**Product**
A mechanical side door latch for the right-hand rear door of a small car, worked by rods, with no electrics.

**Who needs it and why**
A car maker needs one latch that keeps the door shut in a crash, opens from both handles, locks, and has a child lock.

**Fit (fixed by the car)**
- Three M6 countersunk screws through the door's end panel. In mm down the car and toward the cabin: (0, 0), (0, 32.5), (82, 9.5).
- Striker: a U of 8 mm bar, latched at (41.5, 8), entering from the cabin side. The inside of its bridge lies 11.5 to 15 mm off the panel.
- Outside handle: pushes a rod that comes with the latch and ends in an M5 thread. Inside handle: 3.5 mm rod. Lock button: 4 mm rod.
- Some trims add a locking actuator.
- The child lock is set by finger through the inner panel.

**Targets**
- Half-latched and fully latched positions.
- Side door rules (FMVSS 206, UN R11): 8,900 N in the opening direction and 11,000 N square to the panel when fully latched; 4,450 N when half latched; stays shut at 30 g.
- Outside release: at most 60 N at the rod with 300 N of seal load, and 12 mm of working travel after free play.
- 150 N on either handle rod does no damage, locked or unlocked.
- Striker overtravel: at most 2 mm.
- No steel-on-steel knock when slammed; no rattle.
- Room: 140 mm down, 110 mm across, 90 mm off the panel, rods excluded.
- Mass: at most 600 g.
- Road spray, dust and salt for ten years without service.

**Business**
- 300,000 a year.
- Cost ex works: about €6.
- The maker is a volume supplier of door hardware. It has no welding line, and final assembly is done at hand-loaded press stations.

**Design reasoning**

**What the crash loads ask**

The 8,900 N pull decides the steel parts. The seal load of 300 N decides how the latch feels, because the handle must free a loaded mechanism with 60 N.

A sliding bolt is the simplest way to hold a striker. It holds from one side only, though, and rubs along the bar at every shut. I choose a turning catch with a fork that closes round the bar, held by a pawl. Two steps on its rim, 25° apart, give the half and full latch.

The striker sits 15 mm from the catch's pivot, and the pawl's line of force passes 19.6 mm from it. The tooth therefore carries 8,900 × 15 / 19.6 = 6.8 kN. The pawl's end is an arc about its own pivot, so this force points at the pivot and can't lift the pawl.

An arc of 23.5 mm radius on a flat step 4.76 mm wide gives a contact pressure of 0.418 × √(6,800 × 206,000 / (4.76 × 23.5)), about 1,480 MPa. Mild steel would dent, so catch and pawl are hardened 42CrMo4.

**Keeping that load in steel**

Adding the striker's pull to the tooth's push puts about 7.6 kN on the catch's pin. The pins run from a face plate at the door to a back plate 33 mm away. The face plate, being nearer, takes 86% of the striker's pull. Catch and pawl also push their pins apart, with 6.8 kN × cos 34° = 5.6 kN. A sub plate just above them ties both pins together and takes about half of that.

The face plate is 2.66 mm thick against 1.9 mm for the other plates and the steel levers, because the 11,000 N load presses the catch onto it beside the striker's slot. Face plate and sub plate are hardened C45.

The door screws pull the back plate onto three steel bushes, so their clamping doesn't depend on plastic that creeps. Between the plates sits an acetal body with outer walls of 2.2 to 2.5 mm and a 1.8 mm deck. It locates the parts, guides the striker between cheeks 9.4 mm apart, and roofs the channel against spray. A zinc casting could do the same, but at equal volume it weighs over four times as much, which the 600 g limit discourages.

**Fitting the levers into the door**

Catch and pawl lie under the deck, and the outside handle's levers above it. The inside handle's lever is about 48 mm long. Laid flat beside the others it would break the room limit, as only about 19 mm is left one way and 15 mm the other. So the back plate has an upright flange that carries the inside, lock button and child lock levers.

Both handles end at one opening lever on the catch's pin. The outside rod acts at 35 mm, so a 17° swing takes 10.4 mm of travel. Its pin runs in a slot with 7.5 mm of room behind it, so the inside handle moves the outside rod by 3 mm at most.

**Locking without blocking a handle**

A lock can block the handle or disconnect it. Blocking puts the whole 150 N into the lock's small parts. I disconnect: a link draws a hardened coupling pin along a slot in the opening lever, past the nose of the pawl lever, and the handle swings idle.

The opening lever ends its swing on the lock lever's hub, backed by the pawl's steel pin. There 150 N × 35 / 36.5 gives about 144 N. An over-centre spring holds the lock lever at either end. Its oval loop accepts an actuator's pin, and a hooked arm beside the latch is the actuator's bracket.

The child lock disconnects too. A slider passes the inside handle's push to the release lever. A white arm with a knob moves it 11.1 mm along its slot, out of reach.

**A quiet shut**

Catch and pawl get moulded TPE jackets, 0.8 mm on each face, which leave the teeth, holding jaw and bores bare. A rubber bumper grips the latched striker. The catch meets its own rubber stop after 7.5°, or 2.0 mm at the striker. A harder stop there would hold the overtravel limit but bring back the knock.

**Making 300,000 a year**

- Steel levers come from blanking and progressive dies. Opening and pawl levers are hardened C45, which needs 2.9 mm bend radii; the flange levers are S355 with 1.6 mm.
- Catch and pawl are blanked, then shaved where they bear, since a blanked edge is too rough for a pivot or tooth.
- Pins, rivets and bushes are cold headed, so their steps must leave the die.
- Body, link and clips are acetal. The lock lever, slider, child lever and block are glass-filled nylon. The body's walls have 0.7° of draft.
- Springs are coiled on automatic machines.
- Springs, catch, pawl and coupling pin get zinc flake, as plating could embrittle them. Other steel is zinc plated, and its hardened pieces are baked afterwards for the same reason.

The €6 aim settles the threads. Three separate nuts per latch would mean 900,000 more pieces a year, so I draw collars out of the back plate and tap them, with 3.5 mm of thread. It also favours spun-over pins and rivets. The only bought parts are two M4 × 8 screws for the block that braces the hooked arm.

**Order of assembly**

1. Rivet the flange levers to the back plate, and the outside rod to its swivel pin through the opening lever's slot.
2. Load the body from below: four of the five rubbers, bushes, sub plate, pawl, catch and pawl spring. Grease the teeth and bores, add the face plate and push in both pins.
3. Turn it over. Add the lock's rubber stop, then the springs, levers, sleeve and link, and grease them. The return spring's lower leg goes behind its boss first, as it can't be swung past later.
4. Press the hooked arm onto its bush, lay on the back plate and spin over both pins.
5. Screw on the block, snap in the rod clips, and test both latch positions, both releases and the lock.

**Check against the brief**

- *Fit:* met for the places of screws and striker and for the rod sizes. At the highest bridge, 0.2 mm is left under the tunnel's roof. Moulding tolerance can use that up, so the tolerances must be added up and the roof raised to suit.
- *Two positions:* met, by the two steps 25° apart.
- *Crash loads:* to be tested. I estimate 1,270 MPa at the fork's root against 1,400 MPa allowed, a thin margin. The back plate may yield locally, and the face plate a little at its slot's end, before the rated load. That neither separates isn't shown, and the 4,450 N at half latch isn't worked out; both are due before release.
- *30 g:* to be tested. The pawl spring gives an estimated 214 Nmm against 187 Nmm needed.
- *Release force:* to be tested. I estimate 39 to 46 N greased, but about 84 N dry, which misses. The latch depends on its grease, which must be proven for ten years of dust and salt; failing that, the tooth needs a low-friction coating that works dry.
- *Release travel:* met, 10.4 mm of the 12 mm allowed, after the slot's free play.
- *150 N on the handles:* to be tested. The inside handle ends steel on steel in a notch of the flange, which spares the slider.
- *Overtravel:* missed in a hard slam, at about 3.5 mm. Before the latch goes into production, the catch's rubber stop must stand closer to the catch, so that rubber still ends the slam, but within 2 mm. The model still has the stop too far from the catch. Slam tests have to settle how close and in what rubber, and the door may need a firmer push to shut.
- *Noise and ten years' weather:* to be tested. The catch's bare step still falls back on the pawl; if that knocks, the bumper must soften it.
- *Room:* met, about 121 × 95 × 78 mm of 140 × 110 × 90 mm, with the levers at their furthest.
- *Mass:* about 516 g by estimate, to be weighed.
- *Cost:* not costed; pieces and labour have yet to be added up against €6. Drawn threads, riveted pivots and shared opening parts serve it.

Three other weak spots remain. At the low end of the expected scatter, the pawl clears the catch by only about 0.15 mm from the inside handle, whose levers need closer tolerances or more swing. The hooked arm has a short seat on its bush and relies on body and back plate to stay square. The moulds for body and clips have steep shut-offs that will need upkeep.

design.py (build123d, millimetres) builds the pieces and their assembly, and ends with product, the parts list, where each made piece names the folder of its shop programs. Its other words: bodies: what moves as one, the first standing still; joins: how the copies of a body hold; joints: a tree, each at 0 in the pose drawn; holds_by: the pair that keeps a setting, or hand, or load; stops: copies that meet at the end of a range; couples: gears, screws, belts and cables; followers: pushed along until they touch; springs: their two ends; order: each copy with the way it comes from, and how far; show: about six seconds of the product at work; stands: false if it is held, hung or bolted down; mounted: what a wall, door or bench holds; pushed: stays until it is moved on; part_of: the larger machine; limbs: a latch, tab or flap that bends as part of its piece; yearly: how many are made in a year; spec: the ratings, loads, sizes and flows of such a product. Part 1 of 2:

FILE: design.py
"""Car side door latch, right hand: fully latched and unlocked, lying on its face plate.

The striker turns the catch and the pawl holds it. Either handle swings the opening lever, whose coupling pin
drives the pawl lever and lifts the pawl. The lock lever draws that pin aside, so that both handles swing idle.
Teeth, pivots, slots, the coupling pin and the child lock's detent are greased for life (lithium soap, NLGI 2).
"""
from math import acos, atan2, degrees, radians, sqrt, tan

from build123d import *


def polar(r, angle):
    return Vector(r, 0).rotate(Axis.Z, angle)


# Strip gauges, bend radii in S355 and in C45, and running play
gauge, face_t, claw_t = 1.9, 2.66, 4.76
bend_r, hard_r, play = 1.6, 2.9, 0.2

# Levels above the face plate's outside
claw_z, sub_z, deck_t, tunnel_z, roof_z, rim_z, hat_z = 3.6, 9.3, 1.8, 23.2, 24.6, 26, 33.1
deck_z = sub_z + gauge
floor_z = deck_z + deck_t
opening_z = rim_z + play
lock_z = opening_z + gauge + play
link_z = lock_z + gauge + play
top_z = hat_z + gauge

# Pins, bushes and screws in plan; the catch turns about the origin
pawl_at = Vector(36.5, 1)
pivots = [Vector(0, 0), pawl_at]
pin_head_d, bore_d, journal_d, shank_d, tail_d = 12, 9, 8.85, 8, 4.5
spun_d, spun_h = 5.6, 1
mounts = [Vector(-26.5, 22.5), Vector(-26.5, -10), Vector(55.5, -0.5)]
mount_d, mount_pitch, mount_clear = 6, 1, 6.6  # for M6 x 1 door screws, ISO 261
dimple_hole, dimple_d = 10, 13.5  # takes the back of the door's dimple round an M6 countersunk head, ISO 15065
bush_d, foot_d, foot_h = 9.5, 12.5, 2
screw_d, screw_pitch, screw_l, screw_span, block_h = 4, 0.7, 8, 24, 6
screws = [Vector(39.5 + k * screw_span, -10) for k in (0, 1)]
collar_ratio, collar_h = 1.2, 1.6  # a drawn collar is so many threads' diameters across, and as high as its hole's metal allows

# The striker is a U of 8 mm bar, bent R4 inside, whose bridge runs in the tunnel with its inside at z 11.5 to 15
striker_d, striker_at = 8, Vector(15, -2)
channel_w, channel_end, mouth_w, flare_y = 9.4, -8, 17, 30
slot_w, slot_end = channel_w + 2, -10.5  # both plates stand back from the plastic cheeks and from the bumper
bumper_w, bumper_ends, bumper_h, bumper_squeeze = 12.2, (-11, 6), 7, 1

# Catch, pawl and the rubber stops (place, and the way that each looks out of its cup)
catch_r, half_latch, catch_swing, slam, catch_hook, catch_wire = 22.5, 25, 57, 7.5, Vector(-1.9, 19.5), 1.4
pawl_r, pawl_hub_r, pawl_angle, pawl_swing, pawl_tail, ear_angle = 23.5, 10.4, 214, 14.5, (1.5, 8), -9
skin, wrap = 0.8, 1.2  # their jackets, on the faces and round the edges
pawl_spring_arm, pawl_spring_d, pawl_spring_wire, pawl_spring_l = 14.5, 4.8, 0.7, 16
pawl_seat = pawl_at + Vector(pawl_tail[0] - pawl_spring_l, pawl_spring_arm, claw_z + claw_t / 2)
stop_d, stop_h, cup_d = 8, 8, 7.5
claw_stops = [(Vector(-22.5, -0.5), 48), (Vector(-10.5, -16.4), -25), (pawl_at + Vector(pawl_tail[1] + stop_d / 2, pawl_spring_arm), 180)]
lock_stop = (Vector(57, 23.6), 144)

# Opening lever, pawl lever and handle rod
pad_angle, pad_r, rod_z, slot_ends, swivel_u = -14, 35, 38.5, (-9, 11), -1.5
rod_d, rod_tip, rod_flat, rod_straight, rod_bend, rod_bend_r, rod_end, rod_thread, rod_chamfer = 5, 4.5, 11, 21, 40, 15, 19, 13, 0.4
swivel_d, spacer_d, spacer_l, swivel_play = 5, 9, 3, 1.4  # so much play lets the rod lean as the lever swings
tab_x, tab_ends, toe_x = 16.5, (-17.5, -27), 2.8
opening_swing, pawl_lever_swing, tab_tip, arm_y, sleeve_d = 17, 16.3, (-23.4, -26.3), -15.2, 15
return_hook, return_wire = Vector(24, -2.45), 1.2

# Lock
lock_swing, loop_r, loop_w, loop_wall, loop_h, loop_arc = 24, 27.5, 13.4, 3, 4, (-94, 41)
toggle_coil, toggle_angle, wire_hole = Vector(28, 24.5), 87, 1.5
toggle_at = pawl_at + polar(19.5, toggle_angle)
anchor_at = pawl_at + polar(31, toggle_angle + lock_swing / 2)  # on the dead centre, half way through the swing
coupling_at, coupling_d, link_at, lock_lug = Vector(12, -10), 4.4, Vector(31, -14), polar(30.5, 59)
fork_at, fork_w, fork_l, fork_depth, ball_at, ball_d = polar(22.6, 72), 5.6, 3.2, 4.5, Vector(-0.5, -23), 5

# Flange and its levers, as (x, z)
flange_y, window_z = 30.5, 37
release_at, button_at, child_at = Vector(8.5, 44), Vector(44, 49), Vector(55.5, 52.5)
rivet_d, shoulder_d, rivet_head_d, rivet_head_h = 4, 6, 12, 1.7
long_grip, short_grip = 2 * (gauge + play), gauge + 2 * play
slot_angle, slider_r, neck_w, neck_h = 95, 12.5, 4.8, 6
slider_at = release_at + polar(slider_r, slot_angle)
purple_at, clip_angle, clip_r, clip_d, crank = Vector(-34, -1), 147, 21.5, 6, 7
child_t, child_gap, peg_r, peg_w, peg_h = 2.7, 1.4, 8, 5, 4
inside_swing, button_swing, child_swing = 31, 23.7, 12
slider_lift, slider_drop, slider_pin_d, slider_lip = 11.1, 2.9, 4, 1.2
stop_angle, stop_r, stop_w = 249, 10.5, 7  # the handle lever's second tab
detent_r, detent_angle, detent_l, nub_d, tooth_r, tooth_slope = 19, 260, 18, 3, 18.8, 35
knob_at, knob_t, knob_y = Vector(-24.5, -24.4), 2.6, 53  # the knob stands through the door's inner panel, 3 beyond the body
handle_y = flange_y - play / 2
release_y = handle_y - gauge - play
child_y = flange_y + gauge + child_gap
handle_spring_d, handle_spring_wire, flange_eye, eye_r, spring_tab_y = 5, 0.6, Vector(24.8, 34.2), 3, 36.5


# ---------------------------------------------------------------- sketches and features that many pieces share
def outline(*corners):
    """A face through corners (x, y, radius)."""
    with BuildSketch() as face:
        with BuildLine():
            FilletPolyline([c[:2] for c in corners], radius=[c[2] for c in corners], close=True)
        make_face()
    return face.sketch


def turned(angle, *corners):
    return [(*tuple(Vector(x, y).rotate(Axis.Z, angle))[:2], r) for x, y, r in corners]


def both_sides(middle, *corners):
    """Corners on one side of x = middle, and back along the other."""
    return [(middle + x, y, r) for x, y, r in corners] + [(middle - x, y, r) for x, y, r in reversed(corners)]


def oblong(x0, y0, x1, y1, r=0.5):
    return outline((x0, y0, r), (x1, y0, r), (x1, y1, r), (x0, y1, r))


def moved(at, corners):
    return [(at.X + x, at.Y + y, r) for x, y, r in corners]


def disc(at, d):
    return Pos(at) * Face(Wire.make_circle(d / 2))


def sharp(sketch):
    """The corners of a sketch at which its edges are not tangent."""
    ways = lambda v: [e % k for e in sketch.edges() for k in (0, 1) if (e @ k - Vector(v)).length < 1e-4]
    return [v for v in sketch.vertices() if ways(v)[0].cross(ways(v)[1]).length > 0.02]


def k_factor(r):
    return 0.38 if r <= gauge else 0.43


def allowance(angle, r=bend_r):
    return radians(abs(angle)) * (r + k_factor(r) * gauge)


def bend(heading, start, left, right, angle, r=bend_r):
    """A bend that begins at start along heading and runs from left to right across it; a positive angle folds up."""
    middle = start + allowance(angle, r) / 2
    return Vector(middle, left).rotate(Axis.Z, heading), Vector(middle, right).rotate(Axis.Z, heading), angle, r


def folded(blank, a, b, angle, r):
    """The bend's zone is cut out of the blank and revolved, and what lies beyond it is swung round."""
    line, zone, span = Plane((a + b) / 2, x_dir=b - a, z_dir=(0, 0, 1)), allowance(angle, r), (b - a).length + 1
    beside = lambda y, z=gauge / 2: line.from_local_coords((0, y, z))
    rest = blank.cut(line * Pos(-span / 2, -zone / 2) * Solid.make_box(span, zone, gauge))
    root, flange = (rest.solids().sort_by(lambda s: s.distance_to(beside(y)))[0] for y in (-zone, zone))
    section = root.faces().sort_by(lambda f: f.distance_to(beside(-zone / 2)))[0]
    axis = Axis(beside(-zone / 2, gauge + r if angle > 0 else -r), line.x_dir * angle)
    return root.fuse(Solid.revolve(section, abs(angle), axis), flange.translate(line.y_dir * -zone).rotate(axis, abs(angle)))


def stamped(flat, thickness=gauge, bends=()):
    """A piece of sheet from its flat; the outermost bend is made first."""
    with BuildPart() as piece:
        extrude(flat, amount=thickness, dir=(0, 0, 1))
        for fold in reversed(bends):
            add(folded(piece.part.solid(), *fold), mode=Mode.REPLACE)
    return piece.part


def drafted(plan, z0, z1, angle=0.7):
    """A moulded prism that narrows from z0 to z1; a negative angle widens it."""
    with BuildPart() as prism:
        extrude(Pos(0, 0, z0) * plan, amount=z1 - z0, dir=(0, 0, 1))
        draft(prism.faces().filter_by(lambda f: abs(f.normal_at().Z) < 0.5), Plane((0, 0, z0), z_dir=(0, 0, z1 - z0)), angle)
    return prism.part


def pocket(plan, z0, z1, r=0.6):
    """A drafted prism from z0 to its rounded end at z1, such as the room that a core leaves."""
    with BuildPart() as room:
        add(drafted(plan, z0, z1))
        fillet(room.edges().filter_by_position(Axis.Z, z1 - 0.01, z1 + 0.01), r)
    return room.part


def revolved(*profile):
    """A round piece from its half section (radius, z)."""
    with BuildPart() as piece:
        with BuildSketch(Plane.XZ):
            Polygon(*profile, align=None)
        revolve(axis=Axis.Z)
    return piece.part


def tube(d, bore, h):
    return revolved((bore / 2, 0), (d / 2, 0), (d / 2, h), (bore / 2, h))


def collar(d):
    """What stands over the sheet of a drawn collar for a thread of d, before it is tapped."""
    with BuildPart() as drawn:
        Cylinder(collar_ratio * d / 2 + 1, gauge / 2, align=(Align.CENTER, Align.CENTER, Align.MAX))
        Cylinder(collar_ratio * d / 2, collar_h, align=(Align.CENTER, Align.CENTER, Align.MIN))
        fillet(drawn.edges().group_by(Axis.Z)[-3].sort_by(SortBy.LENGTH)[0], d / 10)
    return drawn.part


def spun(profile, way):
    """A rivet from its half section, with its tail spun over."""
    r, z = spun_d / 2, profile[-1][1]
    return revolved(*profile, (r, z), (r, z + way * (spun_h - 0.4)), (r - 0.4, z + way * spun_h), (0, z + way * spun_h))


# ---------------------------------------------------------------- frame
wall, rib, boss_d, mount_boss_d, post_d, body_draft, rib_x = 2.2, 1.6, 11, 13.4, 4, 0.7, -30.5
body_edge = [(-41, -17.6, 7), (-13, -31.4, 60), (25, -34.4, 150), (65.9, -29.5, 11), (63.4, 36.5, 8),
             *both_sides(striker_at.X, (23, 42.4, 10), (8, 50, 5)), (-45.8, 42.4, 14)]
body_well = [(-41.6, 22.4, 1), (-33.7, 22.4, 1), (-30.6, 16, 3), (-30.6, -3.5, 3), (-33.7, -8.3, 1), (-39.1, -8.3, 1)]
body_windows = [[(3, 13, 2), (3, 34, 3), (-18, 32, 5), (-19.5, 5, 2), (-12.5, 5, 2), (-6, 13, 6)],
                [(-0.5, -10, 2), (-0.5, -27.5, 2), (22.5, -29, 3), (57, -22.4, 1), (59, -10, 3)]]


def channel(grow, end, r):  # the striker's way in, flared at its mouth
    return outline(*both_sides(striker_at.X, (channel_w / 2 + grow, end, r), (channel_w / 2 + grow, flare_y, 20), (mouth_w / 2 + grow, 54, 1)))


def bumper_room(grow):
    x, (back, front) = bumper_w / 2 + grow, bumper_ends
    return Pos(striker_at) * outline(*both_sides(0, (x, back - grow, x - 0.5), (x, front + max(grow, 0), 0.4)))


def cup(at, facing):  # grips a rubber stop and backs it against knocks
    with BuildSketch() as ring:
        Circle(cup_d / 2 + rib)
        Circle(cup_d / 2, mode=Mode.SUBTRACT)
        add(oblong(stop_d / 4, -stop_d, stop_d, stop_d), mode=Mode.SUBTRACT)
        fillet(sharp(ring), 0.4)
    return Pos(at) * Rot(0, 0, facing) * ring.sketch


def make_body():
    """A rim round a deck, with catch and pawl under the deck and the levers over it."""
    plan = outline(*body_edge)
    with BuildPart() as body:
        shell = add(drafted(plan, face_t, rim_z, body_draft))
        add(pocket(offset(plan, -wall, mode=Mode.PRIVATE), face_t, deck_z), mode=Mode.SUBTRACT)
        add(pocket(offset(plan, -wall - 0.3, mode=Mode.PRIVATE), rim_z, floor_z), mode=Mode.SUBTRACT)
        for window in body_windows:
            extrude(Pos(0, 0, deck_z) * outline(*window), amount=deck_t, dir=(0, 0, 1), mode=Mode.SUBTRACT)
        # Bosses round the bushes, their ribs, and the deep well between the ribs
        for boss in (*[disc(at, mount_boss_d) for at in mounts], Pos(mounts[2]) * oblong(0, -3, 12, 3)):
            add(drafted(boss, floor_z, rim_z))
            add(drafted(boss, deck_z, face_t))
        for at in mounts[:2]:
            add(drafted(oblong(-47, at.Y, at.X, at.Y + rib), floor_z, rim_z))
        add(drafted(oblong(rib_x, mounts[1].Y, rib_x + rib, mounts[0].Y), floor_z, rim_z))
        add(drafted(offset(outline(*body_well), rib, mode=Mode.PRIVATE), deck_z, face_t))
        add(pocket(outline(*body_well), floor_z + 1, face_t + foot_h + 0.6), mode=Mode.SUBTRACT)
        # Striker tunnel: cheeks reach down beside the catch, and its raised end bears the opening lever
        add(drafted(channel(2, 0, 0.5), deck_z, roof_z))
        add(drafted(channel(2, catch_r + 1, 0.5), deck_z, face_t))
        add(drafted(Pos(striker_at.X, 0) * oblong(-channel_w / 2 - 2, channel_end - 2, channel_w / 2 + 2, 6, 3), deck_z, rim_z))
        add(drafted(bumper_room(rib - 0.2), deck_z, deck_z + bumper_h + rib))
        # The post that parks the opening lever against its spring until the back plate is on
        add(drafted(oblong(8.5, arm_y - 2.6, 12.5, arm_y), deck_z, lock_z - 2 * play))
        add(drafted(oblong(10, arm_y - 1, 10 + rib, arm_y + 3), deck_z, deck_z + bumper_h + rib))
        # Pivot bosses, the toggle's anchor with its ribs, one of which stops the lock, and the cups
        for at in pivots:
            add(drafted(disc(at, boss_d), floor_z, rim_z))
        for foot in (disc((0, 0), post_d), oblong(0, -rib / 2, 6.7, rib / 2), oblong(-rib / 2, 0, rib / 2, 14)):
            add(drafted(Pos(anchor_at) * foot, floor_z, roof_z))
        add(drafted(cup(*lock_stop), floor_z, roof_z))
        add(drafted(Pos(lock_stop[0]) * oblong(-3, -rib / 2, 5, rib / 2), floor_z, roof_z - stop_h))
        for stop in claw_stops:
            add(drafted(cup(*stop), deck_z, face_t))
        # Pocket for the pawl spring
        seat, w, length = Pos(pawl_seat.X, pawl_seat.Y), pawl_spring_d / 2 + 0.3, 8
        cheeks = turned(-90, *both_sides(0, (w, 0, 0.2), (w, length, 0.5), (w + rib, length, 0.5), (w + rib, -rib, 1)))
        add(drafted(seat * outline(*cheeks), deck_z, face_t))
        add(drafted(seat * oblong(-1, -rib / 2, length, rib / 2), deck_z, pawl_seat.Z + w))
        add(shell, mode=Mode.INTERSECT)
        # The striker's way, with the bumper's seat at its end
        add(pocket(channel(0, channel_end, 1), face_t, tunnel_z, 0.4), mode=Mode.SUBTRACT)
        add(drafted(bumper_room(-0.15), deck_z, deck_z + bumper_h), mode=Mode.SUBTRACT)
        # Holes, wide enough for the moulding to shrink and swell round the steel
        for at in mounts:
            add(drafted(disc(at, bush_d + 0.5), face_t, rim_z, -0.7), mode=Mode.SUBTRACT)
            extrude(Pos(0, 0, face_t) * disc(at, mount_boss_d + 0.4), amount=foot_h, mode=Mode.SUBTRACT)
        for at in pivots:
            add(drafted(disc(at, shank_d + 0.3), deck_z, rim_z, -0.7), mode=Mode.SUBTRACT)
        add(drafted(disc(anchor_at, wire_hole), roof_z, roof_z - 6), mode=Mode.SUBTRACT)
        # Seat for the hooked arm's foot
        extrude(Pos(0, 0, rim_z) * oblong(47.5, -8.7, 68, 12.7), amount=gauge, dir=(0, 0, -1), mode=Mode.SUBTRACT)
    return body.part


def face_flat():
    half = slot_w / 2
    with BuildSketch() as flat:
        add(outline((-39.5, -16.5, 8), (-21, -27.4, 10), (-10, -29.5, 30), (25, -32.8, 100), (65, -29.8, 9), (62.5, 35.5, 8),
                    *both_sides(striker_at.X, (23, 41, 10), (half + 3, 48, 2), (half, flare_y, 20), (half, slot_end, 5)), (-44, 41, 13)))
        with Locations(pivots):
            Circle(bore_d / 2, mode=Mode.SUBTRACT)
        with Locations(mounts):
            Circle(dimple_hole / 2, mode=Mode.SUBTRACT)
    return flat.sketch


def make_face_plate():  # slotted for the striker, countersunk for the pins and the door's dimples
    with BuildPart() as plate:
        extrude(face_flat(), amount=face_t, dir=(0, 0, 1))
        for places, d, sink in ((pivots, bore_d, pin_head_d), (mounts, dimple_hole, dimple_d)):
            with Locations(places), Locations(Rot(180, 0, 0)):
                CounterSinkHole(d / 2, sink / 2, counter_sink_angle=90)
    return plate.part


lip_angle, lip_start, lip_l, lip_ends = -79, 27.2, 8.5, (51.5, 19.5)
sub_bends = [bend(lip_angle, lip_start, *lip_ends, 90, hard_r)]


def sub_flat():
    right, left = lip_ends
    lip = turned(lip_angle, (lip_start - 1.1, left, 2), (lip_start + lip_l, left, 1.5), (lip_start + lip_l, right, 1.5),
                 (lip_start - 1.5, right, 1), (lip_start - 1.5, right + 4, 2))
    tab_slot = [(13.8, -27, 1), (13.8, -21.5, 3), (20, -16.3, 3), (30.3, -17.7, 1.1), (29.9, -20.4, 1.1), (26.3, -19.9, 1)]
    eyes = [(46, -8, 3), (46, 9, 7), *both_sides(striker_at.X, (slot_w / 2, 9, 5), (slot_w / 2, slot_end, 5.5)), (-9, 9, 8)]
    with BuildSketch() as flat:
        add(outline((-9, -8, 6), (-2.5, -14, 4), (-2.5, -28.5, 3), *tab_slot, *lip, (61, -8, 2), *eyes))
        with Locations(pivots):
            Circle(shank_d / 2 + 0.05, mode=Mode.SUBTRACT)
    return flat.sketch


def make_sub_plate():
    """Ties both pins together just above catch and pawl."""
    return stamped(sub_flat(), bends=sub_bends)


hat_x, hat_y, legs_x, root_y = (-16.5, 46.5), 16.6, (-34.5, -18.5, 55.3, 64.3), flange_y - gauge - 1
gusset_r = 8
back_edge = [(legs_x[0], 36, 0), (legs_x[0], 20, 7), (-30.5, 15, 4), (-30.5, -1, 4), (-34.8, -5, 5), (-34.8, -17.5, 8), (-22, -17.5, 5),
             (-19, -15.7, 4), (-9, -15.7, 20), (-1.4, -17, 0.4), (-1.4, -15, 1.5), (1.9, -15, 1.5), (1.9, -17.2, 0.5), (12.5, -17.2, 2),
             (14.5, -15.3, 2), (49, -15.3, 2), (51, -8, 3), (56, -8, 3), (59, -5.5, 2), (legs_x[3], -5.5, 2), (legs_x[3], 36, 0)]
back_window = [(legs_x[2], 36, 0), (legs_x[2], 18.5, 5), (51, 13, 3), (26.7, 13, 2), (22.7, hat_y, 2),
               (legs_x[1], hat_y, gusset_r), (legs_x[1], 36, 0)]
flange_edge = [(legs_x[0], 10, 0), (legs_x[0], 38, 3), (-20.5, 38, 2), (-19, 46.1, 1.5), (-7, 46.1, 4), (0, 51, 4), (18.5, 51, 2), (19, 58.5, 2),
               (25, 58.5, 3), (30, 63, 3), (35, 58.5, 3), (44, 58.5, 3), (47, 60, 3), (61, 60, 7), (legs_x[3], 33, 20), (legs_x[3], 10, 0)]
# The window's upper edge has a tooth for the child lock's detent, an ear for the handle spring and a notch that stops the handle lever
tooth_at, tooth_way = child_at + polar(tooth_r, detent_angle - child_swing / 2), detent_angle - child_swing / 2 + 90
window_tooth = [*moved(tooth_at, turned(tooth_way + tooth_slope, (5.2, 0, 1.5), (0, 0, 1))), (tooth_at.X - 1.8, window_z, 1)]
window_ear = both_sides(flange_eye.X, (eye_r, window_z, 1), (eye_r, flange_eye.Y - eye_r, eye_r - 0.1))
window_notch = [(3, window_z, 2), *moved(release_at, turned(stop_angle - inside_swing, (9, -stop_w / 2, 1), (15, -stop_w / 2, 0.5)))]
flange_window = [(legs_x[2], 10, 0), *window_tooth, *window_ear, *window_notch, (-8, window_z, 4), (legs_x[1], 31, 2), (legs_x[1], 10, 0)]
flange_holes = [*[(at, rivet_d + 0.1) for at in (release_at, button_at, child_at)], (flange_eye, 2)]
plain_holes = [(Vector(10.6, -10.8), 7.6), (Vector(26.5, 0), 2.9), (Vector(26.5, -8.2), 2.9), *[(at, tail_d + 0.1) for at in pivots]]
collars = [*[(at, rim_z, mount_d, mount_pitch) for at in mounts], (screws[0], hat_z, screw_d, screw_pitch)]


def hat_section(lift):
    """All that lies under the back plate's underside (lift 0) or its upper face (lift gauge), in (x, z)."""
    x0, x1, low, high = hat_x[0] + gauge - lift, hat_x[1] - gauge + lift, 2 * gauge - lift, gauge + lift
    foot, top = rim_z + lift, hat_z + lift
    return outline((-45, 5, 0), (75, 5, 0), (75, foot, 0), (x1, foot, low), (x1, top, high), (x0, top, high), (x0, foot, low), (-45, foot, 0))


def flange_section(lift):
    """The same in (y, z), for the flange."""
    y, foot = flange_y + gauge - lift, rim_z + lift
    return outline((root_y, 5, 0), (45, 5, 0), (45, 66, 0), (y, 66, 0), (y, foot, 2 * gauge - lift), (root_y, foot, 0))


def peg_window():
    """The child lock's peg swings from one end of this to the other."""
    travel = radians(child_swing) * peg_r
    with BuildSketch() as window:
        with Locations(child_at - Vector(travel / 2, peg_r)):
            RectangleRounded(peg_w + travel + play, peg_h + 1, 1.5)
    return window.sketch


def make_back_plate():
    """Raised over the levers, with an upright flange; the door's screws go into its three large collars."""
    with BuildPart() as flange:
        with BuildSketch(Plane.YZ):
            add(flange_section(gauge))
            add(flange_section(0), mode=Mode.SUBTRACT)
        extrude(amount=70, both=True)
        with BuildSketch(Plane.XZ):
            add(outline(*flange_edge, *flange_window))
            add(peg_window(), mode=Mode.SUBTRACT)
            for at, d in flange_holes:
                add(disc(at, d), mode=Mode.SUBTRACT)
        extrude(amount=50, both=True, mode=Mode.INTERSECT)
    with BuildPart() as plate:
        with BuildSketch(Plane.XZ.offset(-root_y)):
            add(hat_section(gauge))
            add(hat_section(0), mode=Mode.SUBTRACT)
        extrude(amount=50)
        with BuildSketch():
            add(outline(*back_edge, *back_window))
        extrude(amount=top_z, mode=Mode.INTERSECT)
        add(flange.part)
        for at, z, d, _ in collars:
            with Locations((at.X, at.Y, z + gauge)):
                add(collar(d))
                Hole(d / 2, 2 * gauge)
        for at, d in plain_holes:
            with Locations(at):
                Hole(d / 2, top_z)
    return plate.part


bush_h, bush_hole = rim_z - face_t, bush_d - 0.05  # its knurled top is pressed into this hole of the hooked arm

bush_profile = [(mount_clear / 2 + 1, 0), (foot_d / 2, 0), (foot_d / 2, foot_h), (bush_d / 2, foot_h), (bush_d / 2, bush_h),
                (mount_clear / 2, bush_h), (mount_clear / 2, 1)]


def make_mounting_bush():  # stands between face plate and back plate, so that the door screw clamps only steel
    return revolved(*bush_profile)

arm_x, arm_rise, hook_knee, hook_angle, hook_d = 65.9, hat_z - (rim_z - gauge), 14, 25, 2.4
hook_eye = Plane(Pos(70.5, hook_knee, arm_rise) * Rot(-hook_angle, 0, 0) * Pos(0, 6.8))
arm_foot = [(48, 12, 4), (48, -8, 7), (57.5, -8, 4), (63, -3, 1), (63, -1, 0.6)]  # on its bush, between body and back plate
arm_pad = [(70, -1, 0.6), (70, -6, 1), (59, -6, 4), (59, -15.5, 3), (72.5, -15.5, 2), (74.8, 10, 10), (74.8, 16, 5), (75.5, 22.2, 4),
           (70, 24, 5), (64.5, 22.7, 1.5), (66, 18.5, 1.5), (70, 17.5, 1.5), (70, 12, 1.5)]


def arm_form(lift):
    """All that lies under the hooked arm's underside (lift 0) or its upper face (lift gauge); pad and hook are lanced free of the foot."""
    x, top, r, lance = arm_x + gauge - lift, arm_rise + lift, bend_r + lift, hook_knee - 1
    knee = hook_knee + lift * tan(radians(hook_angle / 2))
    with BuildPart() as form:
        with BuildSketch(Plane.XZ.offset(-lance)):
            add(outline((40, -10, 0), (85, -10, 0), (85, top, 0), (x, top, r), (x, lift, bend_r + gauge - lift), (40, lift, 0)))
        extrude(amount=lance + 20)
        with BuildSketch(Plane.YZ.offset(40)):
            add(outline((lance, -10, 0), (30, -10, 0), (30, top - (30 - knee) * tan(radians(hook_angle)), 0), (knee, top, r), (lance, top, 0)))
        extrude(amount=45)
        with BuildSketch(Plane.XY.offset(top)):
            add(outline((54, -20, 0), (85, -20, 0), (85, -3.6, 0), (63.5, -3.6, 0), (54, -11, 0)))
        extrude(amount=-top - 10)
    return form.part


def make_hooked_arm():
    """The bracket for a locking actuator."""
    with BuildPart() as arm:
        add(arm_form(gauge))
        add(arm_form(0), mode=Mode.SUBTRACT)
        extrude(outline(*arm_foot, *arm_pad), amount=rim_z, dir=(0, 0, 1), mode=Mode.INTERSECT)
        add(Pos(screws[1].X, screws[1].Y, arm_rise + gauge) * collar(screw_d))
        for at, d in ((screws[1], screw_d), (mounts[2], bush_hole), (hook_eye, hook_d)):
            with Locations(at):
                Hole(d / 2, rim_z)
    return arm.part


def make_link_block():
    """Braces the hooked arm against the back plate."""
    r = 6.5
    with BuildSketch() as plan:
        Circle(r)
        add(outline((0, -r, 0), (30, -r, 1.5), (30, 5, 3), (27.5, 8.5, 1), (23.5, 8.5, 1), (19, 12.5, 0.6), (19, 5.5, 2), (0, 5.5, 0)))
    with BuildPart() as block:
        add(drafted(plan.sketch, 0, block_h))
        fillet(block.edges().group_by(Axis.Z)[-1], 0.5)
        for core in (oblong(5, -4.5, 19, 3.5, 1), oblong(20.5, 4.8, 26.5, 6.8, 0.9)):
            add(pocket(core, 0, block_h - 2.4), mode=Mode.SUBTRACT)
        for x in (0, screw_span):
            add(drafted(disc((x, 0), screw_d + 0.5), 0, block_h, -0.7), mode=Mode.SUBTRACT)
            add(drafted(disc((x, 0), collar_ratio * screw_d + 1), 0, collar_h + play), mode=Mode.SUBTRACT)
    return block.part


def make_screw():
    """ISO 14583 M4, with a T20 socket."""
    head_d, head_h = 8, 3.1
    with BuildPart() as screw:
        Cylinder(head_d / 2, head_h, align=(Align.CENTER, Align.CENTER, Align.MIN))
        fillet(screw.edges().sort_by(Axis.Z)[-1], 1.8)
        Cylinder(screw_d / 2, screw_l, align=(Align.CENTER, Align.CENTER, Align.MAX))
        with BuildSketch(Plane.XY.offset(head_h)):
            Circle(2)
            with PolarLocations(2.2, 6):
                Circle(0.8, mode=Mode.SUBTRACT)
        extrude(amount=-1.6, mode=Mode.SUBTRACT)
    return screw.part


pin_profile = [(0, 0), (pin_head_d / 2, 0), (journal_d / 2, (pin_head_d - journal_d) / 2), (journal_d / 2, sub_z),
               (shank_d / 2, sub_z), (shank_d / 2, hat_z), (tail_d / 2, hat_z), (tail_d / 2, top_z)]


def make_pivot_pin():
    """Countersunk in the face plate and spun over the back plate; its shoulders set the room for catch and levers."""
    return spun(pin_profile, 1)


# ---------------------------------------------------------------- catch and pawl
def catch_flat(stock=0):
    """Its blank has stock for shaving on both steps and in the bore."""
    x, y, half, spring_x = 10, striker_at.Y, striker_d / 2 + play, catch_hook.X - catch_wire / 2
    tooth = moved(pawl_at, turned(pawl_angle, (pawl_r - stock, -2.9, 0), (pawl_r - stock, 8, 0)))
    with BuildSketch() as flat:
        Circle(catch_r)
        # The fork with the full-latch step, and the half-latch step with its ramp
        add(outline((x, y + half, half), (x, y - half - wrap, half), (16.7, y - half - wrap, 1), *tooth, (30, -10, 0), (30, y + half, 0)), mode=Mode.SUBTRACT)
        add(outline(*turned(-half_latch, *tooth, (28, -3, 0))), mode=Mode.SUBTRACT)
        # The flanks that meet the rubber stops, and the notch that the spring bears in
        add(outline((-6, -25, 0), (-3, -12, 4), (-12, -6, 9), (-11, 6, 6), (-8, 25, 0), (-30, 25, 0), (-30, -25, 0)), mode=Mode.SUBTRACT)
        add(outline((spring_x, 25, 0), (spring_x, 15, 2.5), (15, 21, 0), (15, 25, 0)), mode=Mode.SUBTRACT)
        fillet(sharp(flat), 0.7)
        Circle(bore_d / 2 - stock, mode=Mode.SUBTRACT)
    return flat.sketch


def make_catch():
    return stamped(catch_flat(), claw_t)


def pawl_flat(stock=0):
    """Its blank has stock for shaving on the tooth and in the bore."""
    ear = moved(Vector(tab_x + 0.1, tab_tip[1]) - pawl_at, turned(ear_angle, (0, 14, 0), (0, -0.6, 0.7), (6, -0.6, 3)))
    with BuildSketch() as flat:
        add(outline(*turned(pawl_angle, (30, -2.2, 0), (12, -1.7, 6), (4, -6, 0), (0, pawl_hub_r, 0), (30, pawl_hub_r, 0))))
        Circle(pawl_r - 0.03 + stock, mode=Mode.INTERSECT)  # the tooth bears square to the pivot, so no load can lift it
        add(outline(*ear, *turned(pawl_angle, (0, pawl_hub_r, 0))))  # slanted, so that the pawl lever's tab spreads the lift over its stroke
        Circle(pawl_hub_r)
        add(oblong(pawl_tail[0], 0, pawl_tail[1], pawl_spring_arm + 5, 2))  # between spring and stop
        fillet(sharp(flat), 0.6)
        Circle(bore_d / 2 - stock, mode=Mode.SUBTRACT)
    return flat.sketch


def make_pawl():
    return stamped(pawl_flat(), claw_t)


def jacket(plan, claw):
    """Moulded over both faces of a claw, and round its edge where the plan stands out; the bore stays bare."""
    with BuildPart() as coat:
        for z in (-skin, claw_t + skin):
            add(drafted(plan - disc((0, 0), bore_d + 2 * wrap), claw_t / 2, z))
        add(claw, mode=Mode.SUBTRACT)
    return coat.part


def make_catch_jacket():  # pads the jaw that the striker hits, and leaves the holding jaw and both steps bare
    jaw = striker_at.Y - striker_d / 2 - play
    return jacket(outline((17, jaw, 1.2), (8.6, jaw, 1), (8.6, 3.6, 3), (20.5, 3.6, 1), (13, 17, 6), (-3, 13, 6), (-11.1, 13, 0.5), (-12.2, 6, 7),
                          (-13.3, -6.6, 10), (-7, -10.8, 0.5), (-1, -8, 2), (-3, -20, 2), (8, -19, 2), (8, -13, 1), (13.5, -12.5, 1),
                          (13.5, -8.7, 0.5), (17, -8.7, 1)), make_catch())


def make_pawl_jacket():  # leaves tooth, ear and tail bare
    r = pawl_hub_r + wrap
    return jacket(outline(*turned(pawl_angle, (-r, r - 2, r - 0.3), (-r, -r, r - 0.3), (r, -r, r - 0.5), (r, 0, 0.3), (20, 0, 1), (20, r + 4, 1))), make_pawl())


def make_pawl_spring():
    return tube(pawl_spring_d, pawl_spring_d - 2 * pawl_spring_wire, pawl_spring_l)


def make_rubber_stop():
    return revolved((0, 0), (stop_d / 2 - 0.5, 0), (stop_d / 2, 0.8), (stop_d / 2, stop_h - 0.8), (stop_d / 2 - 0.5, stop_h), (0, stop_h))


def make_bumper():  # its wedge grips the latched striker from both sides, and its back ends a slam
    seat, grip = bumper_squeeze - striker_d / 2, (striker_d - bumper_squeeze) / 2
    with BuildPart() as bumper:
        with BuildSketch():
            add(bumper_room(0))
            with Locations(striker_at):
                add(outline(*both_sides(0, (grip, seat, 3), (grip, 3, 5), (channel_w / 2 + play, bumper_ends[1] + 0.5, 0))), mode=Mode.SUBTRACT)
        extrude(amount=bumper_h)
    return bumper.part


# ---------------------------------------------------------------- levers under the back plate
pad_start, neck, toe, toe_start, toe_crank = pad_r - hard_r, (5, -8), (7 - toe_x, -toe_x), 17, 25
pad_flat = pad_start + allowance(90, hard_r) + rod_z - (opening_z + gauge + hard_r)  # the slot's middle in the blank
opening_bends = [bend(pad_angle - 90, pad_start, *neck, 90, hard_r), bend(90, toe_start, *toe, toe_crank, hard_r),
                 bend(90, toe_start + allowance(toe_crank, hard_r) + gauge, *toe, -toe_crank, hard_r)]
step_x = hat_x[0] + gauge  # the back plate's step, on which both levers rest


def opening_flat():
    u0, u1, v, (right, left) = slot_ends[0] - 6.5, slot_ends[1] + 5.5, -pad_flat, neck
    pad = turned(pad_angle, (-10, -27, 3), (left, -30, 3), (left, v + 6.2, 1), (u0, v + 6.2, 5.5), (u0, v - 6.2, 6), (u1, v - 6.2, 6), (u1, v + 5, 5),
                 (13.5, v + 14.5, 2.5), (right + 2.5, v + 14.5, 2.5), (right + 2.5, v + 5.7, 1.2), (right, v + 5.7, 1.2), (right, -28, 3))
    toe_end = [(toe_x, 9, 8), (toe_x, 29.5, 1.2), (toe_x - 5, 29.5, 2), (-toe[0], 24, 3), (-toe[0], 12, 8)]
    # The slotted arm, whose jaw ends the swing on the lock lever's hub, and the heel that rests in the step's bend
    arm = [(-2.5, -13, 2), (3, -13, 2), (5, arm_y, 2), (23, arm_y, 8), (30, -19.5, 4), (35.5, -18.5, 2), (35.5, -13, 0), (32, -13, 0), (28.5, -10, 2),
           (26.5, return_hook.Y - return_wire / 2, 1), (9, return_hook.Y - return_wire / 2, 2), (9, 3, 5)]
    heel = [(-9, 4, 8), (step_x - 0.35, -9, 4), (step_x - 0.35, -18.6, 10)]
    with BuildSketch() as flat:
        add(outline(*pad, (-2.5, -22, 3), *arm, *toe_end, *heel))
        add(disc(pawl_at.rotate(Axis.Z, -opening_swing), boss_d), mode=Mode.SUBTRACT)
        fillet(sharp(flat), 0.8)
        Circle(shank_d / 2 + play / 2, mode=Mode.SUBTRACT)
        with Locations(coupling_at + Vector(3.3, 0)):
            SlotCenterToCenter(10.2, coupling_d + 0.3, mode=Mode.SUBTRACT)
        with Locations(Rot(0, 0, pad_angle) * Pos(sum(slot_ends) / 2, v)):
            SlotCenterToCenter(slot_ends[1] - slot_ends[0], swivel_d + 0.3, mode=Mode.SUBTRACT)
        with Locations((-9.6, -19.6)):
            Circle(2.2, mode=Mode.SUBTRACT)
    return flat.sketch


def make_opening_lever():
    """The handle rod pushes its upright pad, the release lever its toe."""
    return stamped(opening_flat(), bends=opening_bends)


tab_start = tab_x - gauge - hard_r  # C45 needs the wider bend
pawl_lever_bends = [bend(0, tab_start, *tab_ends, -90, hard_r)]


def pawl_lever_flat():
    nose, root, (upper, lower) = coupling_at.Y + coupling_d / 2 + play / 4, tab_start + allowance(90, hard_r), tab_ends
    tip = root + lock_z - hard_r - claw_z - 0.8
    # The tapered tab that reaches down beside the pawl, the nose for the coupling pin and the tail that rests on the step
    tab = [(root + 8, lower, 10), (tip - 6, tab_tip[1], 10), (tip, tab_tip[1], 1), (tip, tab_tip[0], 1), (tip - 6, tab_tip[0], 10), (root + 3, upper, 3)]
    hub = [(6.4, upper, 5), (6.4, nose, 2.5), (15.3, nose, 1), (15.3, -1.5, 3), (4, 9.5, 8), (-6.5, 7.5, 7),
           (step_x + 0.05, -8, 3), (step_x + 0.05, -13.5, 1.5), (-2.5, -13.5, 6)]
    with BuildSketch() as flat:
        add(outline((tab_start - 3, lower, 3), *tab, *hub))
        Circle(shank_d / 2 + play / 2, mode=Mode.SUBTRACT)
    return flat.sketch


def make_pawl_lever():
    return stamped(pawl_lever_flat(), bends=pawl_lever_bends)


def make_sleeve():  # keeps the levers on the catch's pin down
    return tube(sleeve_d, shank_d + play, hat_z - link_z + play / 2)


link_t, coupling_head_d, coupling_l = hat_z - link_z - play, 6.6, link_z - opening_z
coupling_profile = [(0, link_t), (coupling_head_d / 2, link_t), (coupling_head_d / 2, 0),
                    (coupling_d / 2, 0), (coupling_d / 2, -coupling_l), (0, -coupling_l)]


def make_lock_link():  # leads the coupling pin from the lock lever
    span = link_at - coupling_at
    fingers = [(11.5, -5.5, 1), (11.5, -8.5, 1.5), (7, -8.5, 1.5), (7, -5, 0.8), (5.2, -5, 0.8), (5.2, -8, 1.5), (1.5, -8, 1.5), (1.5, -4.8, 1)]
    with BuildPart() as link:
        with BuildSketch():
            add(outline((-4.8, -4.8, 4.5), (-4.8, 5.6, 4.5), (span.X + 3, span.Y + 2.2, 2.5), (span.X + 3, span.Y - 3.2, 2.7), *fingers))
        extrude(amount=link_t)
        add(drafted(disc(span, coupling_d), 0, -gauge))
        Hole(coupling_head_d / 2 - 0.04, link_t)
    return link.part


def make_coupling_pin():  # case-hardened; its knurled head is pressed right through the link
    return revolved(*coupling_profile)


def make_lock_lever():
    """An actuator's pin runs in its loop, the button lever's finger in its fork."""
    fork, w = Pos(fork_at) * Rot(0, 0, -lock_swing / 2), fork_w / 2
    cheeks = both_sides(0, (w, -fork_l, 1), (w, 1.8, 0.3), (w + rib, 1.8, 0.8), (w + rib, -fork_l - rib, 1 + rib))
    with BuildSketch() as loop:
        SlotArc(CenterArc((0, 0), loop_r, *loop_arc, mode=Mode.PRIVATE), loop_w)
    with BuildPart() as lever:
        with BuildSketch():
            add(outline((-10.5, -13, 4), (-8, -24, 0), (0.5, -24, 0), (0.5, -9, 3), (6.5, -3, 5), (6.5, 12, 2), (12.5, 15.5, 4), (19.5, 25.5, 2),
                        (14.5, 30, 2), (10.5, 24.5, 1), (-2, 24, 2), (-8.5, 15.5, 2), (-6.5, 8, 5), (-6.5, -4, 5)))
            add(fork * oblong(-w, -fork_l, w, 8, 1), mode=Mode.SUBTRACT)
        extrude(amount=gauge)
        add(drafted(loop.sketch, 0, loop_h))
        add(drafted(offset(loop.sketch, -loop_wall, mode=Mode.PRIVATE), 0, loop_h, -0.7), mode=Mode.SUBTRACT)
        add(drafted(outline((-4.8, 16.5, 1), (3.3, 16.5, 1), (3.3, 22.5, 1), (-2, 22.5, 1), (-4.8, 19, 1)), gauge, loop_h))  # for the toggle spring
        # Hub, the fork's deep cheeks, and the lug that meets the stops, with its rib
        add(drafted(fork * outline(*cheeks), 0, -fork_depth))
        add(drafted(disc((0, 0), boss_d), gauge, hat_z - play - lock_z))
        add(drafted(disc((0, 0), boss_d), 0, rim_z + 0.1 - lock_z))
        add(drafted(disc(lock_lug, post_d), 0, roof_z - 4 - lock_z))
        add(drafted(outline((1.5, 13, 1.5), (4, 11, 1.5), (12, 16, 4), (17.6, 24, 1.5), (13.3, 27.5, 1.5), (10.8, 24, 2), (9.5, 18, 2)), 0, -gauge))
        for at, d in ((pawl_at, shank_d + play), (link_at, coupling_d + play), (toggle_at, wire_hole)):
            with Locations(at - pawl_at):
                Hole(d / 2, 2 * loop_h)
        with Locations(Pos(toggle_at - pawl_at) * Rot(180, 0, 0)):  # leads the toggle spring's end in
            CounterSinkHole(wire_hole / 2, wire_hole, gauge)
    return lever.part


coil_r = 6.6


def leg_on_boss(way, wire):
    """The tip of a spring's leg that crosses from its coil to the side of the bush's boss that lies this way."""
    reach = coil_r + (mount_boss_d + wire) / 2
    angle = degrees(atan2(way.Y, way.X) - acos(reach / way.length))
    return polar(coil_r, angle) + polar(sqrt(way.length**2 - reach**2) + 2.5, angle + 90)


# Torsion springs: the coil's radius and whole turns, where the legs end, and how far each end is cranked along the axis
catch_coil = dict(r=coil_r, turns=7, wire=catch_wire, pitch=1.45, first=catch_hook, last=leg_on_boss(mounts[1], catch_wire), ends=(-10.4, 0))
return_coil = dict(r=coil_r, turns=9, wire=return_wire, pitch=-1.25, first=return_hook - pawl_at,
                   last=leg_on_boss(mounts[2] - pawl_at, return_wire), ends=(6.5, 0))
toggle = dict(r=4.5, turns=1, wire=1.3, pitch=-1.35, first=anchor_at - toggle_coil, last=toggle_at - toggle_coil, ends=(-8.8, 6.3))


def winding(r, turns, first, last, **_):
    """Where a torsion spring's coil begins and how far it winds, so that its legs reach first and last."""
    start = degrees(atan2(first.Y, first.X) + acos(r / first.length))
    return start, 360 * turns + (degrees(atan2(last.Y, last.X) - acos(r / last.length)) - start) % 360


def torsion_spring(r, turns, wire, pitch, first, last, ends):
    start, angle = winding(r, turns, first, last)
    coil = Helix(abs(pitch), abs(pitch) * angle / 360, r).rotate(Axis.Z, start)
    coil = coil if pitch > 0 else coil.mirror(Plane.XY)
    with BuildPart() as spring:
        with BuildLine() as path:
            add(coil)
            for root, tip, end in zip((coil @ 0, coil @ 1), (first, last), ends):
                knee = Vector(tip.X, tip.Y, root.Z)
                if end:
                    FilletPolyline(root, knee, knee + Vector(0, 0, end), radius=2 * wire)
                else:
                    Line(root, knee)
        with BuildSketch(path.wire() ^ 0):
            Circle(wire / 2)
        sweep(path=path.wire())
    return spring.part


def make_catch_spring():  # throws the catch open, against the pawl's drag too; close wound and as high as its boss, so that its end stays in the notch
    return torsion_spring(**catch_coil)


def make_return_spring():  # brings the opening lever back; close wound and standing on the deck, so that its end can't dip under the lever
    return torsion_spring(**return_coil)


def make_toggle_spring():
    """Pushes its ends apart, and so holds the lock lever on either stop."""
    return torsion_spring(**toggle)


rod_flat_t, rod_flat_w, rod_blend = 0.4 * rod_d, 1.96 * rod_d, 1.2 * rod_d


def make_handle_rod():  # along -x from the swivel's hole to its M5 end; the eye is a flattened end
    flat_x = rod_tip - rod_flat
    with BuildPart() as rod:
        with BuildLine() as path:
            shank = Line((flat_x - rod_blend, 0), (-rod_straight, 0))
            knee = JernArc(shank @ 1, shank % 1, rod_bend_r, rod_bend)
            PolarLine(knee @ 1, rod_end, direction=knee % 1)
        with BuildSketch(Plane.YZ.offset(flat_x - rod_blend)) as round_end:
            Circle(rod_d / 2)
        sweep(path=path.wire())
        chamfer(rod.faces().sort_by(Axis.X)[0].edges(), rod_chamfer)
        with BuildSketch(Plane.YZ.offset(flat_x)) as flat_end:
            SlotOverall(rod_flat_w, rod_flat_t, rotation=90)
        extrude(amount=rod_flat)
        loft([round_end.sketch, flat_end.sketch])
        with Locations(Plane.XZ):
            Hole(rivet_d / 2 + 0.05, rod_d)
    return rod.part


def rivet_profile(d, grip, sheet):
    """A shoulder rivet's half section, its shoulder on z = 0 and its tail through the sheet below."""
    r, top = rivet_head_d / 2, grip + rivet_head_h
    return [(0, top), (r - 0.6, top), (r, top - 0.6), (r, grip), (d / 2, grip), (d / 2, 0), (rivet_d / 2, 0), (rivet_d / 2, -sheet)]


swivel_profile = rivet_profile(swivel_d, spacer_l + gauge + swivel_play, rod_flat_t)
long_profile, short_profile = (rivet_profile(shoulder_d, grip, gauge) for grip in (long_grip, short_grip))


def make_swivel_pin():
    return spun(swivel_profile, -1)


def make_spacer():
    return tube(spacer_d, swivel_d + play, spacer_l)


def make_long_rivet():
    return spun(long_profile, -1)


def make_short_rivet():
    return spun(short_profile, -1)


# ---------------------------------------------------------------- levers on the flange, drawn in (x, z) about their rivets
rest_tab = (26.5, 18.5)
handle_bends = [bend(90, 1.55, *rest_tab, -90), bend(stop_angle, stop_r, stop_w / 2, -stop_w / 2, -90)]


def handle_flat():
    (a, b), face, w = (-x for x in rest_tab), -neck_w / 2 - 0.1, stop_w / 2
    hook = stop_r + allowance(90) + spring_tab_y - handle_y - bend_r
    rest = [(b, 0, 1), (b, 8.2, 1.5), (a + 4.5, 8.2, 1.5), (a, 5.6, 0.8), (a, 0, 1)]  # lies on the flange's edge
    # The nose that drives the slider and leads it back in, and the tab that ends the pull in the flange's notch and holds the spring
    nose = turned(slot_angle - 90, (face, 7.5, 2), (face, slider_r + 2, 2), (face - 1.5, slider_r + 4, 1), (-8.5, slider_r + 4, 3))
    stop = turned(stop_angle, (stop_r - 1.6, -w - 3, 1.4), (stop_r - 1.6, -w, 1.4), (hook - 1.8, -w, 0.5), (hook, 1.5 - w, 1), (hook + 1.8, -w, 0.5),
                  (hook + 3.3, -w, 1), (hook + 3.3, 0, 1), (hook - 4, 0, 1), (hook - 4, w, 1), (7.2, w, 1.5))
    with BuildSketch() as flat:
        add(outline((7.5, -7.5, 5.5), (7.5, 7.5, 7), *nose, (-13.5, 3, 4), (-16, 0, 1), *rest, (-29.5, 0, 1), (-35, 11.5, 2), (-41.5, 0, 4),
                    (-38, -7.5, 4), (-26, -7.8, 5), (-18, -12.5, 3), *stop))
        Circle(shoulder_d / 2 + play / 2, mode=Mode.SUBTRACT)
        with Locations(purple_at):
            Circle(clip_d / 2, mode=Mode.SUBTRACT)
    return flat.sketch


def make_handle_lever():
    """The inside handle's rod lifts it by the purple clip."""
    return stamped(handle_flat(), bends=handle_bends)


def on_flange(at, y):
    """The place of a piece whose z = 0 lies at y and whose z points inward."""
    return Pos(at.X, y, at.Y) * Rot(90, 0, 0)


spring_ends = [on_flange(flange_eye - Vector(eye_r + 0.5, 0.6), flange_y + gauge / 2 + 0.6).position,
               on_flange(release_at + Vector(stop_r + 2.5, 1.05).rotate(Axis.Z, stop_angle), spring_tab_y).position]
handle_spring_l = (spring_ends[1] - spring_ends[0]).length


def make_handle_spring():  # pulls the handle lever back to rest; its hooks reach on, round the lever's tab and into the flange's ear
    return tube(handle_spring_d, handle_spring_d - 2 * handle_spring_wire, handle_spring_l)

def release_flat():
    face = toe_x + play / 2 - release_at.X
    # The finger is curved like a tooth, so that it pushes level, and its back rests on the tunnel
    finger = [(face, -8, 5), (face, -17.7, 8.7), (face + 3.4, -22, 0.8), (6.5, -9, 8)]
    w, low, top = neck_w / 2 + 0.15, slider_r - neck_h / 2 - slider_drop - 0.5, slider_r + neck_h / 2 + slider_lift + 0.6
    keyhole = [(w + slider_lip + 0.1, low, 1), (w + slider_lip + 0.1, low + 3.6, 0.9), (w, low + 3.6, 0.3)]  # lets the slider's lip through
    with BuildSketch() as flat:
        add(outline(*turned(slot_angle - 90, (8, -1, 7), (9, 8, 12), (7, 20, 20), (7, 30.5, 5.5), (-7, 29, 6), (-7, -3, 7)), *finger))
        Circle(shoulder_d / 2 + play / 2, mode=Mode.SUBTRACT)
        add(outline(*turned(slot_angle - 90, (w, top, 0.7), (-w, top, 0.7), (-w, low, 1), *keyhole)), mode=Mode.SUBTRACT)
    return flat.sketch


def make_release_lever():
    """The slider in its slot turns it, and its finger pushes the opening lever's toe."""
    return stamped(release_flat())


crank_start, crank_web, clip_arm, shelf = 7.5, crank - 2 * bend_r - gauge, (5, -5), (4, -8)
crank_gain = 2 * allowance(90) + crank_web - 2 * bend_r - gauge  # what a crank takes from the blank's length
button_bends = [bend(heading, crank_start + k * (allowance(90) + crank_web), *sides, 90 - 180 * k)
                for heading, sides in ((clip_angle, clip_arm), (-90, shelf)) for k in (0, 1)]


def button_flat():
    end, ball, w, (right, left) = clip_r + crank_gain + 6, ball_at - Vector(0, crank_gain), clip_arm[0], shelf
    arm = turned(clip_angle, (-1, -7.5, 7), (5, -7, 3), (6.5, -w, 1), (18.5, -w, 2), (21, -6, 3), (end, -6, 5.5), (end, 6, 5.5),
                 (21, 6, 3), (18.5, w, 2), (6, w, 0.5))
    # The finger stands plumb at half swing, and its ball stays deep in the lock lever's fork
    finger = moved(ball, turned(button_swing / 2, (-1.6, 8.9, 1.5), (-1.6, 0, 0), (1.6, 0, 0), (1.6, 8.2, 1.5)))
    with BuildSketch() as flat:
        add(outline(*arm, (left, -3.5, 1), (left, -18.7, 2), *finger, (right, -18.7, 1.5), (right, -6.5, 1), (7.5, -3, 5), (7.5, 4, 5)))
        add(disc(ball, ball_d))
        fillet(sharp(flat), 1)
        Circle(shoulder_d / 2 + play / 2, mode=Mode.SUBTRACT)
        with Locations(polar(clip_r + crank_gain, clip_angle)):
            Circle(clip_d / 2, mode=Mode.SUBTRACT)
    return flat.sketch


def make_button_lever():
    """Joins the lock button's rod, in the white clip, to the lock lever."""
    return stamped(button_flat(), bends=button_bends)


nub_at = polar(detent_r, detent_angle)
detent_root = nub_at + polar(detent_l, detent_angle - 90)
chord_angle = slot_angle - inside_swing / 2 - 90  # the slot lies along the slider's swing, so that the handle doesn't drag the child lever


def make_child_lever():  # lifts the slider over the handle lever's nose; what rises from z = 0 points to the flange
    (x, y, _), (kx, ky, _), h = slider_at - child_at, knob_at, slider_pin_d / 2 + 0.3
    slot = Pos(x, y + 0.15) * Rot(0, 0, chord_angle) * oblong(-5.5, -h, 9, h, 2.2)
    arm = outline(*moved(nub_at, turned(detent_angle - 90, (0, -1, 0.3), (detent_l + 1, -1.4, 0.3), (detent_l + 1, 1.4, 0.3), (0, 1, 0.3))))
    with BuildPart() as lever:
        with BuildSketch() as web:
            add(outline((7, -11.5, 4), (6.5, 9.5, 6), (-12, 7, 20), (x + 12, 2.5, 4), (x + 4, y + 2.5, 2), (x, y + 8, 2), (x - 5, y + 2, 2), (x - 4, y - 2.5, 1),
                        (x + 7, y - 7, 6), (kx - 1.5, -5.5, 4), (kx - 3.5, ky - knob_t / 2, 1), (kx + 3.5, ky - knob_t / 2, 1),
                        (detent_root.X, -11, 3), (-13, -5.5, 3), (-8, -7, 3), (-5, -11.5, 3)))
            add(arm)
            fillet(sharp(web), 0.8)
        extrude(amount=-child_t)
        Cylinder(boss_d / 2, child_gap, align=(Align.CENTER, Align.CENTER, Align.MIN))
        Hole(shoulder_d / 2 + play / 2, child_t)
        extrude(Pos(0, 0, -child_t) * disc((0, 0), rivet_head_d + play), amount=play, mode=Mode.SUBTRACT)  # end play under the rivet's head
        # A rim brings the slot close to the handle lever, so that the slider doesn't cock
        extrude(Pos(0, 0, -child_t) * offset(slot, 1.5, mode=Mode.PRIVATE), amount=child_t + child_y - handle_y - 2 * play, dir=(0, 0, 1))
        extrude(slot, amount=5, both=True, mode=Mode.SUBTRACT)
        # The spring arm, drawn 0.25 into the flange's tooth: its nub snaps over that and presses the cored peg to either end of its window
        extrude(arm, amount=child_gap - play, dir=(0, 0, 1))
        extrude(Pos(0, 0, -child_t) * disc(nub_at, nub_d), amount=child_t + child_gap + gauge - 0.3)
        add(drafted(Pos(0, -peg_r) * oblong(-peg_w / 2, -peg_h / 2, peg_w / 2, peg_h / 2, 1.5), 0, child_gap + gauge))
        add(drafted(Pos(0, -peg_r) * oblong(-1, -0.7, 1, 0.7), -child_t, child_gap), mode=Mode.SUBTRACT)
        # The knob that a finger sets it by, and its gusset
        add(pocket(Pos(knob_at) * oblong(-3.5, -knob_t / 2, 3.5, knob_t / 2, 1), -child_t, child_y - knob_y, 0.7))
        loft([Pos(kx, ky, z) * oblong(-w, 0, w, high) for z, w, high in ((-child_t, 1.1, 22), (-child_t - 11, 0.9, 1.5))])
    return lever.part


slider_head = 4


def make_slider():  # behind the T head, a flat neck for the release lever and the handle lever's nose, a lip, and a pin for the child lever
    neck_l, down = 2 * (gauge + play), (Align.CENTER, Align.CENTER, Align.MAX)
    with BuildPart() as slider:
        with BuildSketch(Plane.YZ):
            Polygon((neck_h / 2, 0), (1.8, slider_head), (-1.8, slider_head), (-neck_h, 0.8), (-neck_h, 0), align=None)  # a long sole, so that it can't cock
        extrude(amount=5.5, both=True)
        Box(neck_w, neck_h, neck_l, align=down)
        with Locations((neck_w / 2, -neck_h / 2, -neck_l)):
            Box(slider_lip, neck_h / 2, gauge, align=Align.MIN)
        Cylinder(slider_pin_d / 2, child_y + child_t - release_y + gauge, align=down)
    return slider.part


clip_head, clip_slit, clip_sink, barb, hook_z, purple_rod, white_rod = 1.4, 1.2, 1, 0.35, 4.5, 3.5, 4


def rod_clip(rod, stem_l, hook_wall, hook_l, mouth):
    """Its split stem snaps along -y into a lever and takes a rod's bent end; the hook, open toward x = mouth, snaps over the rod."""
    r, back, hook_r, middle, lips = clip_d / 2, -gauge - 0.05, rod / 2 + hook_wall, clip_head + rod / 2, 0.41 * rod
    with BuildSketch() as hook:
        add(outline((-hook_r, 0, 0.4), (hook_r, 0, 0.4), (hook_r, middle + hook_r, hook_r - 0.3), (-hook_r, middle + hook_r, hook_r - 0.3)))
        with Locations((0, middle)):
            Circle(rod / 2, mode=Mode.SUBTRACT)
            add(outline((0, -lips, 0), (0, lips, 0), (2 * rod * mouth, 1.6 * lips, 0), (2 * rod * mouth, -1.6 * lips, 0)), mode=Mode.SUBTRACT)
    with BuildPart() as clip:
        with Locations(Rot(-90, 0, 0)):
            add(revolved((0, clip_head), (r + 1.3, clip_head), (r + 1.3, 0), (r - 0.05, 0), (r - 0.05, back),
                         (r + barb, back), (r + barb, back - stem_l / 3), (r - 0.4, back - stem_l), (0, back - stem_l)))
        extrude(oblong(-hook_r, 0, hook_r, clip_head, 0.4), amount=hook_z, dir=(0, 0, 1))
        with Locations(Pos(0, clip_head) * Rot(-90, 0, 0)):  # countersunk for the rod's bend
            CounterSinkHole(rod / 2 + 0.05, rod / 2 + clip_sink, 10, 90)
        Box(clip_slit, 20, 2 * hook_z, mode=Mode.SUBTRACT)  # so that both halves spring from the hook
        add(drafted(hook.sketch, hook_z, hook_z + hook_l))
    return clip.part


def make_purple_clip():
    return rod_clip(purple_rod, 3.3, 1.5, 4, -1)


def make_white_clip():
    return rod_clip(white_rod, 2, 2.2, 6, 1)


# ---------------------------------------------------------------- assembly
def on_pad(r):
    return Rot(0, 0, pad_angle) * Pos(swivel_u, -r, rod_z)


def at_z(at, z):
    return Vector(at.X, at.Y, z)


white_at, swivel_r = button_at + polar(clip_r, clip_angle), pad_r - spacer_l - swivel_play / 2
catch_coil_z, return_coil_z, toggle_z = floor_z + 0.75, rim_z - 0.9, lock_z - 0.7
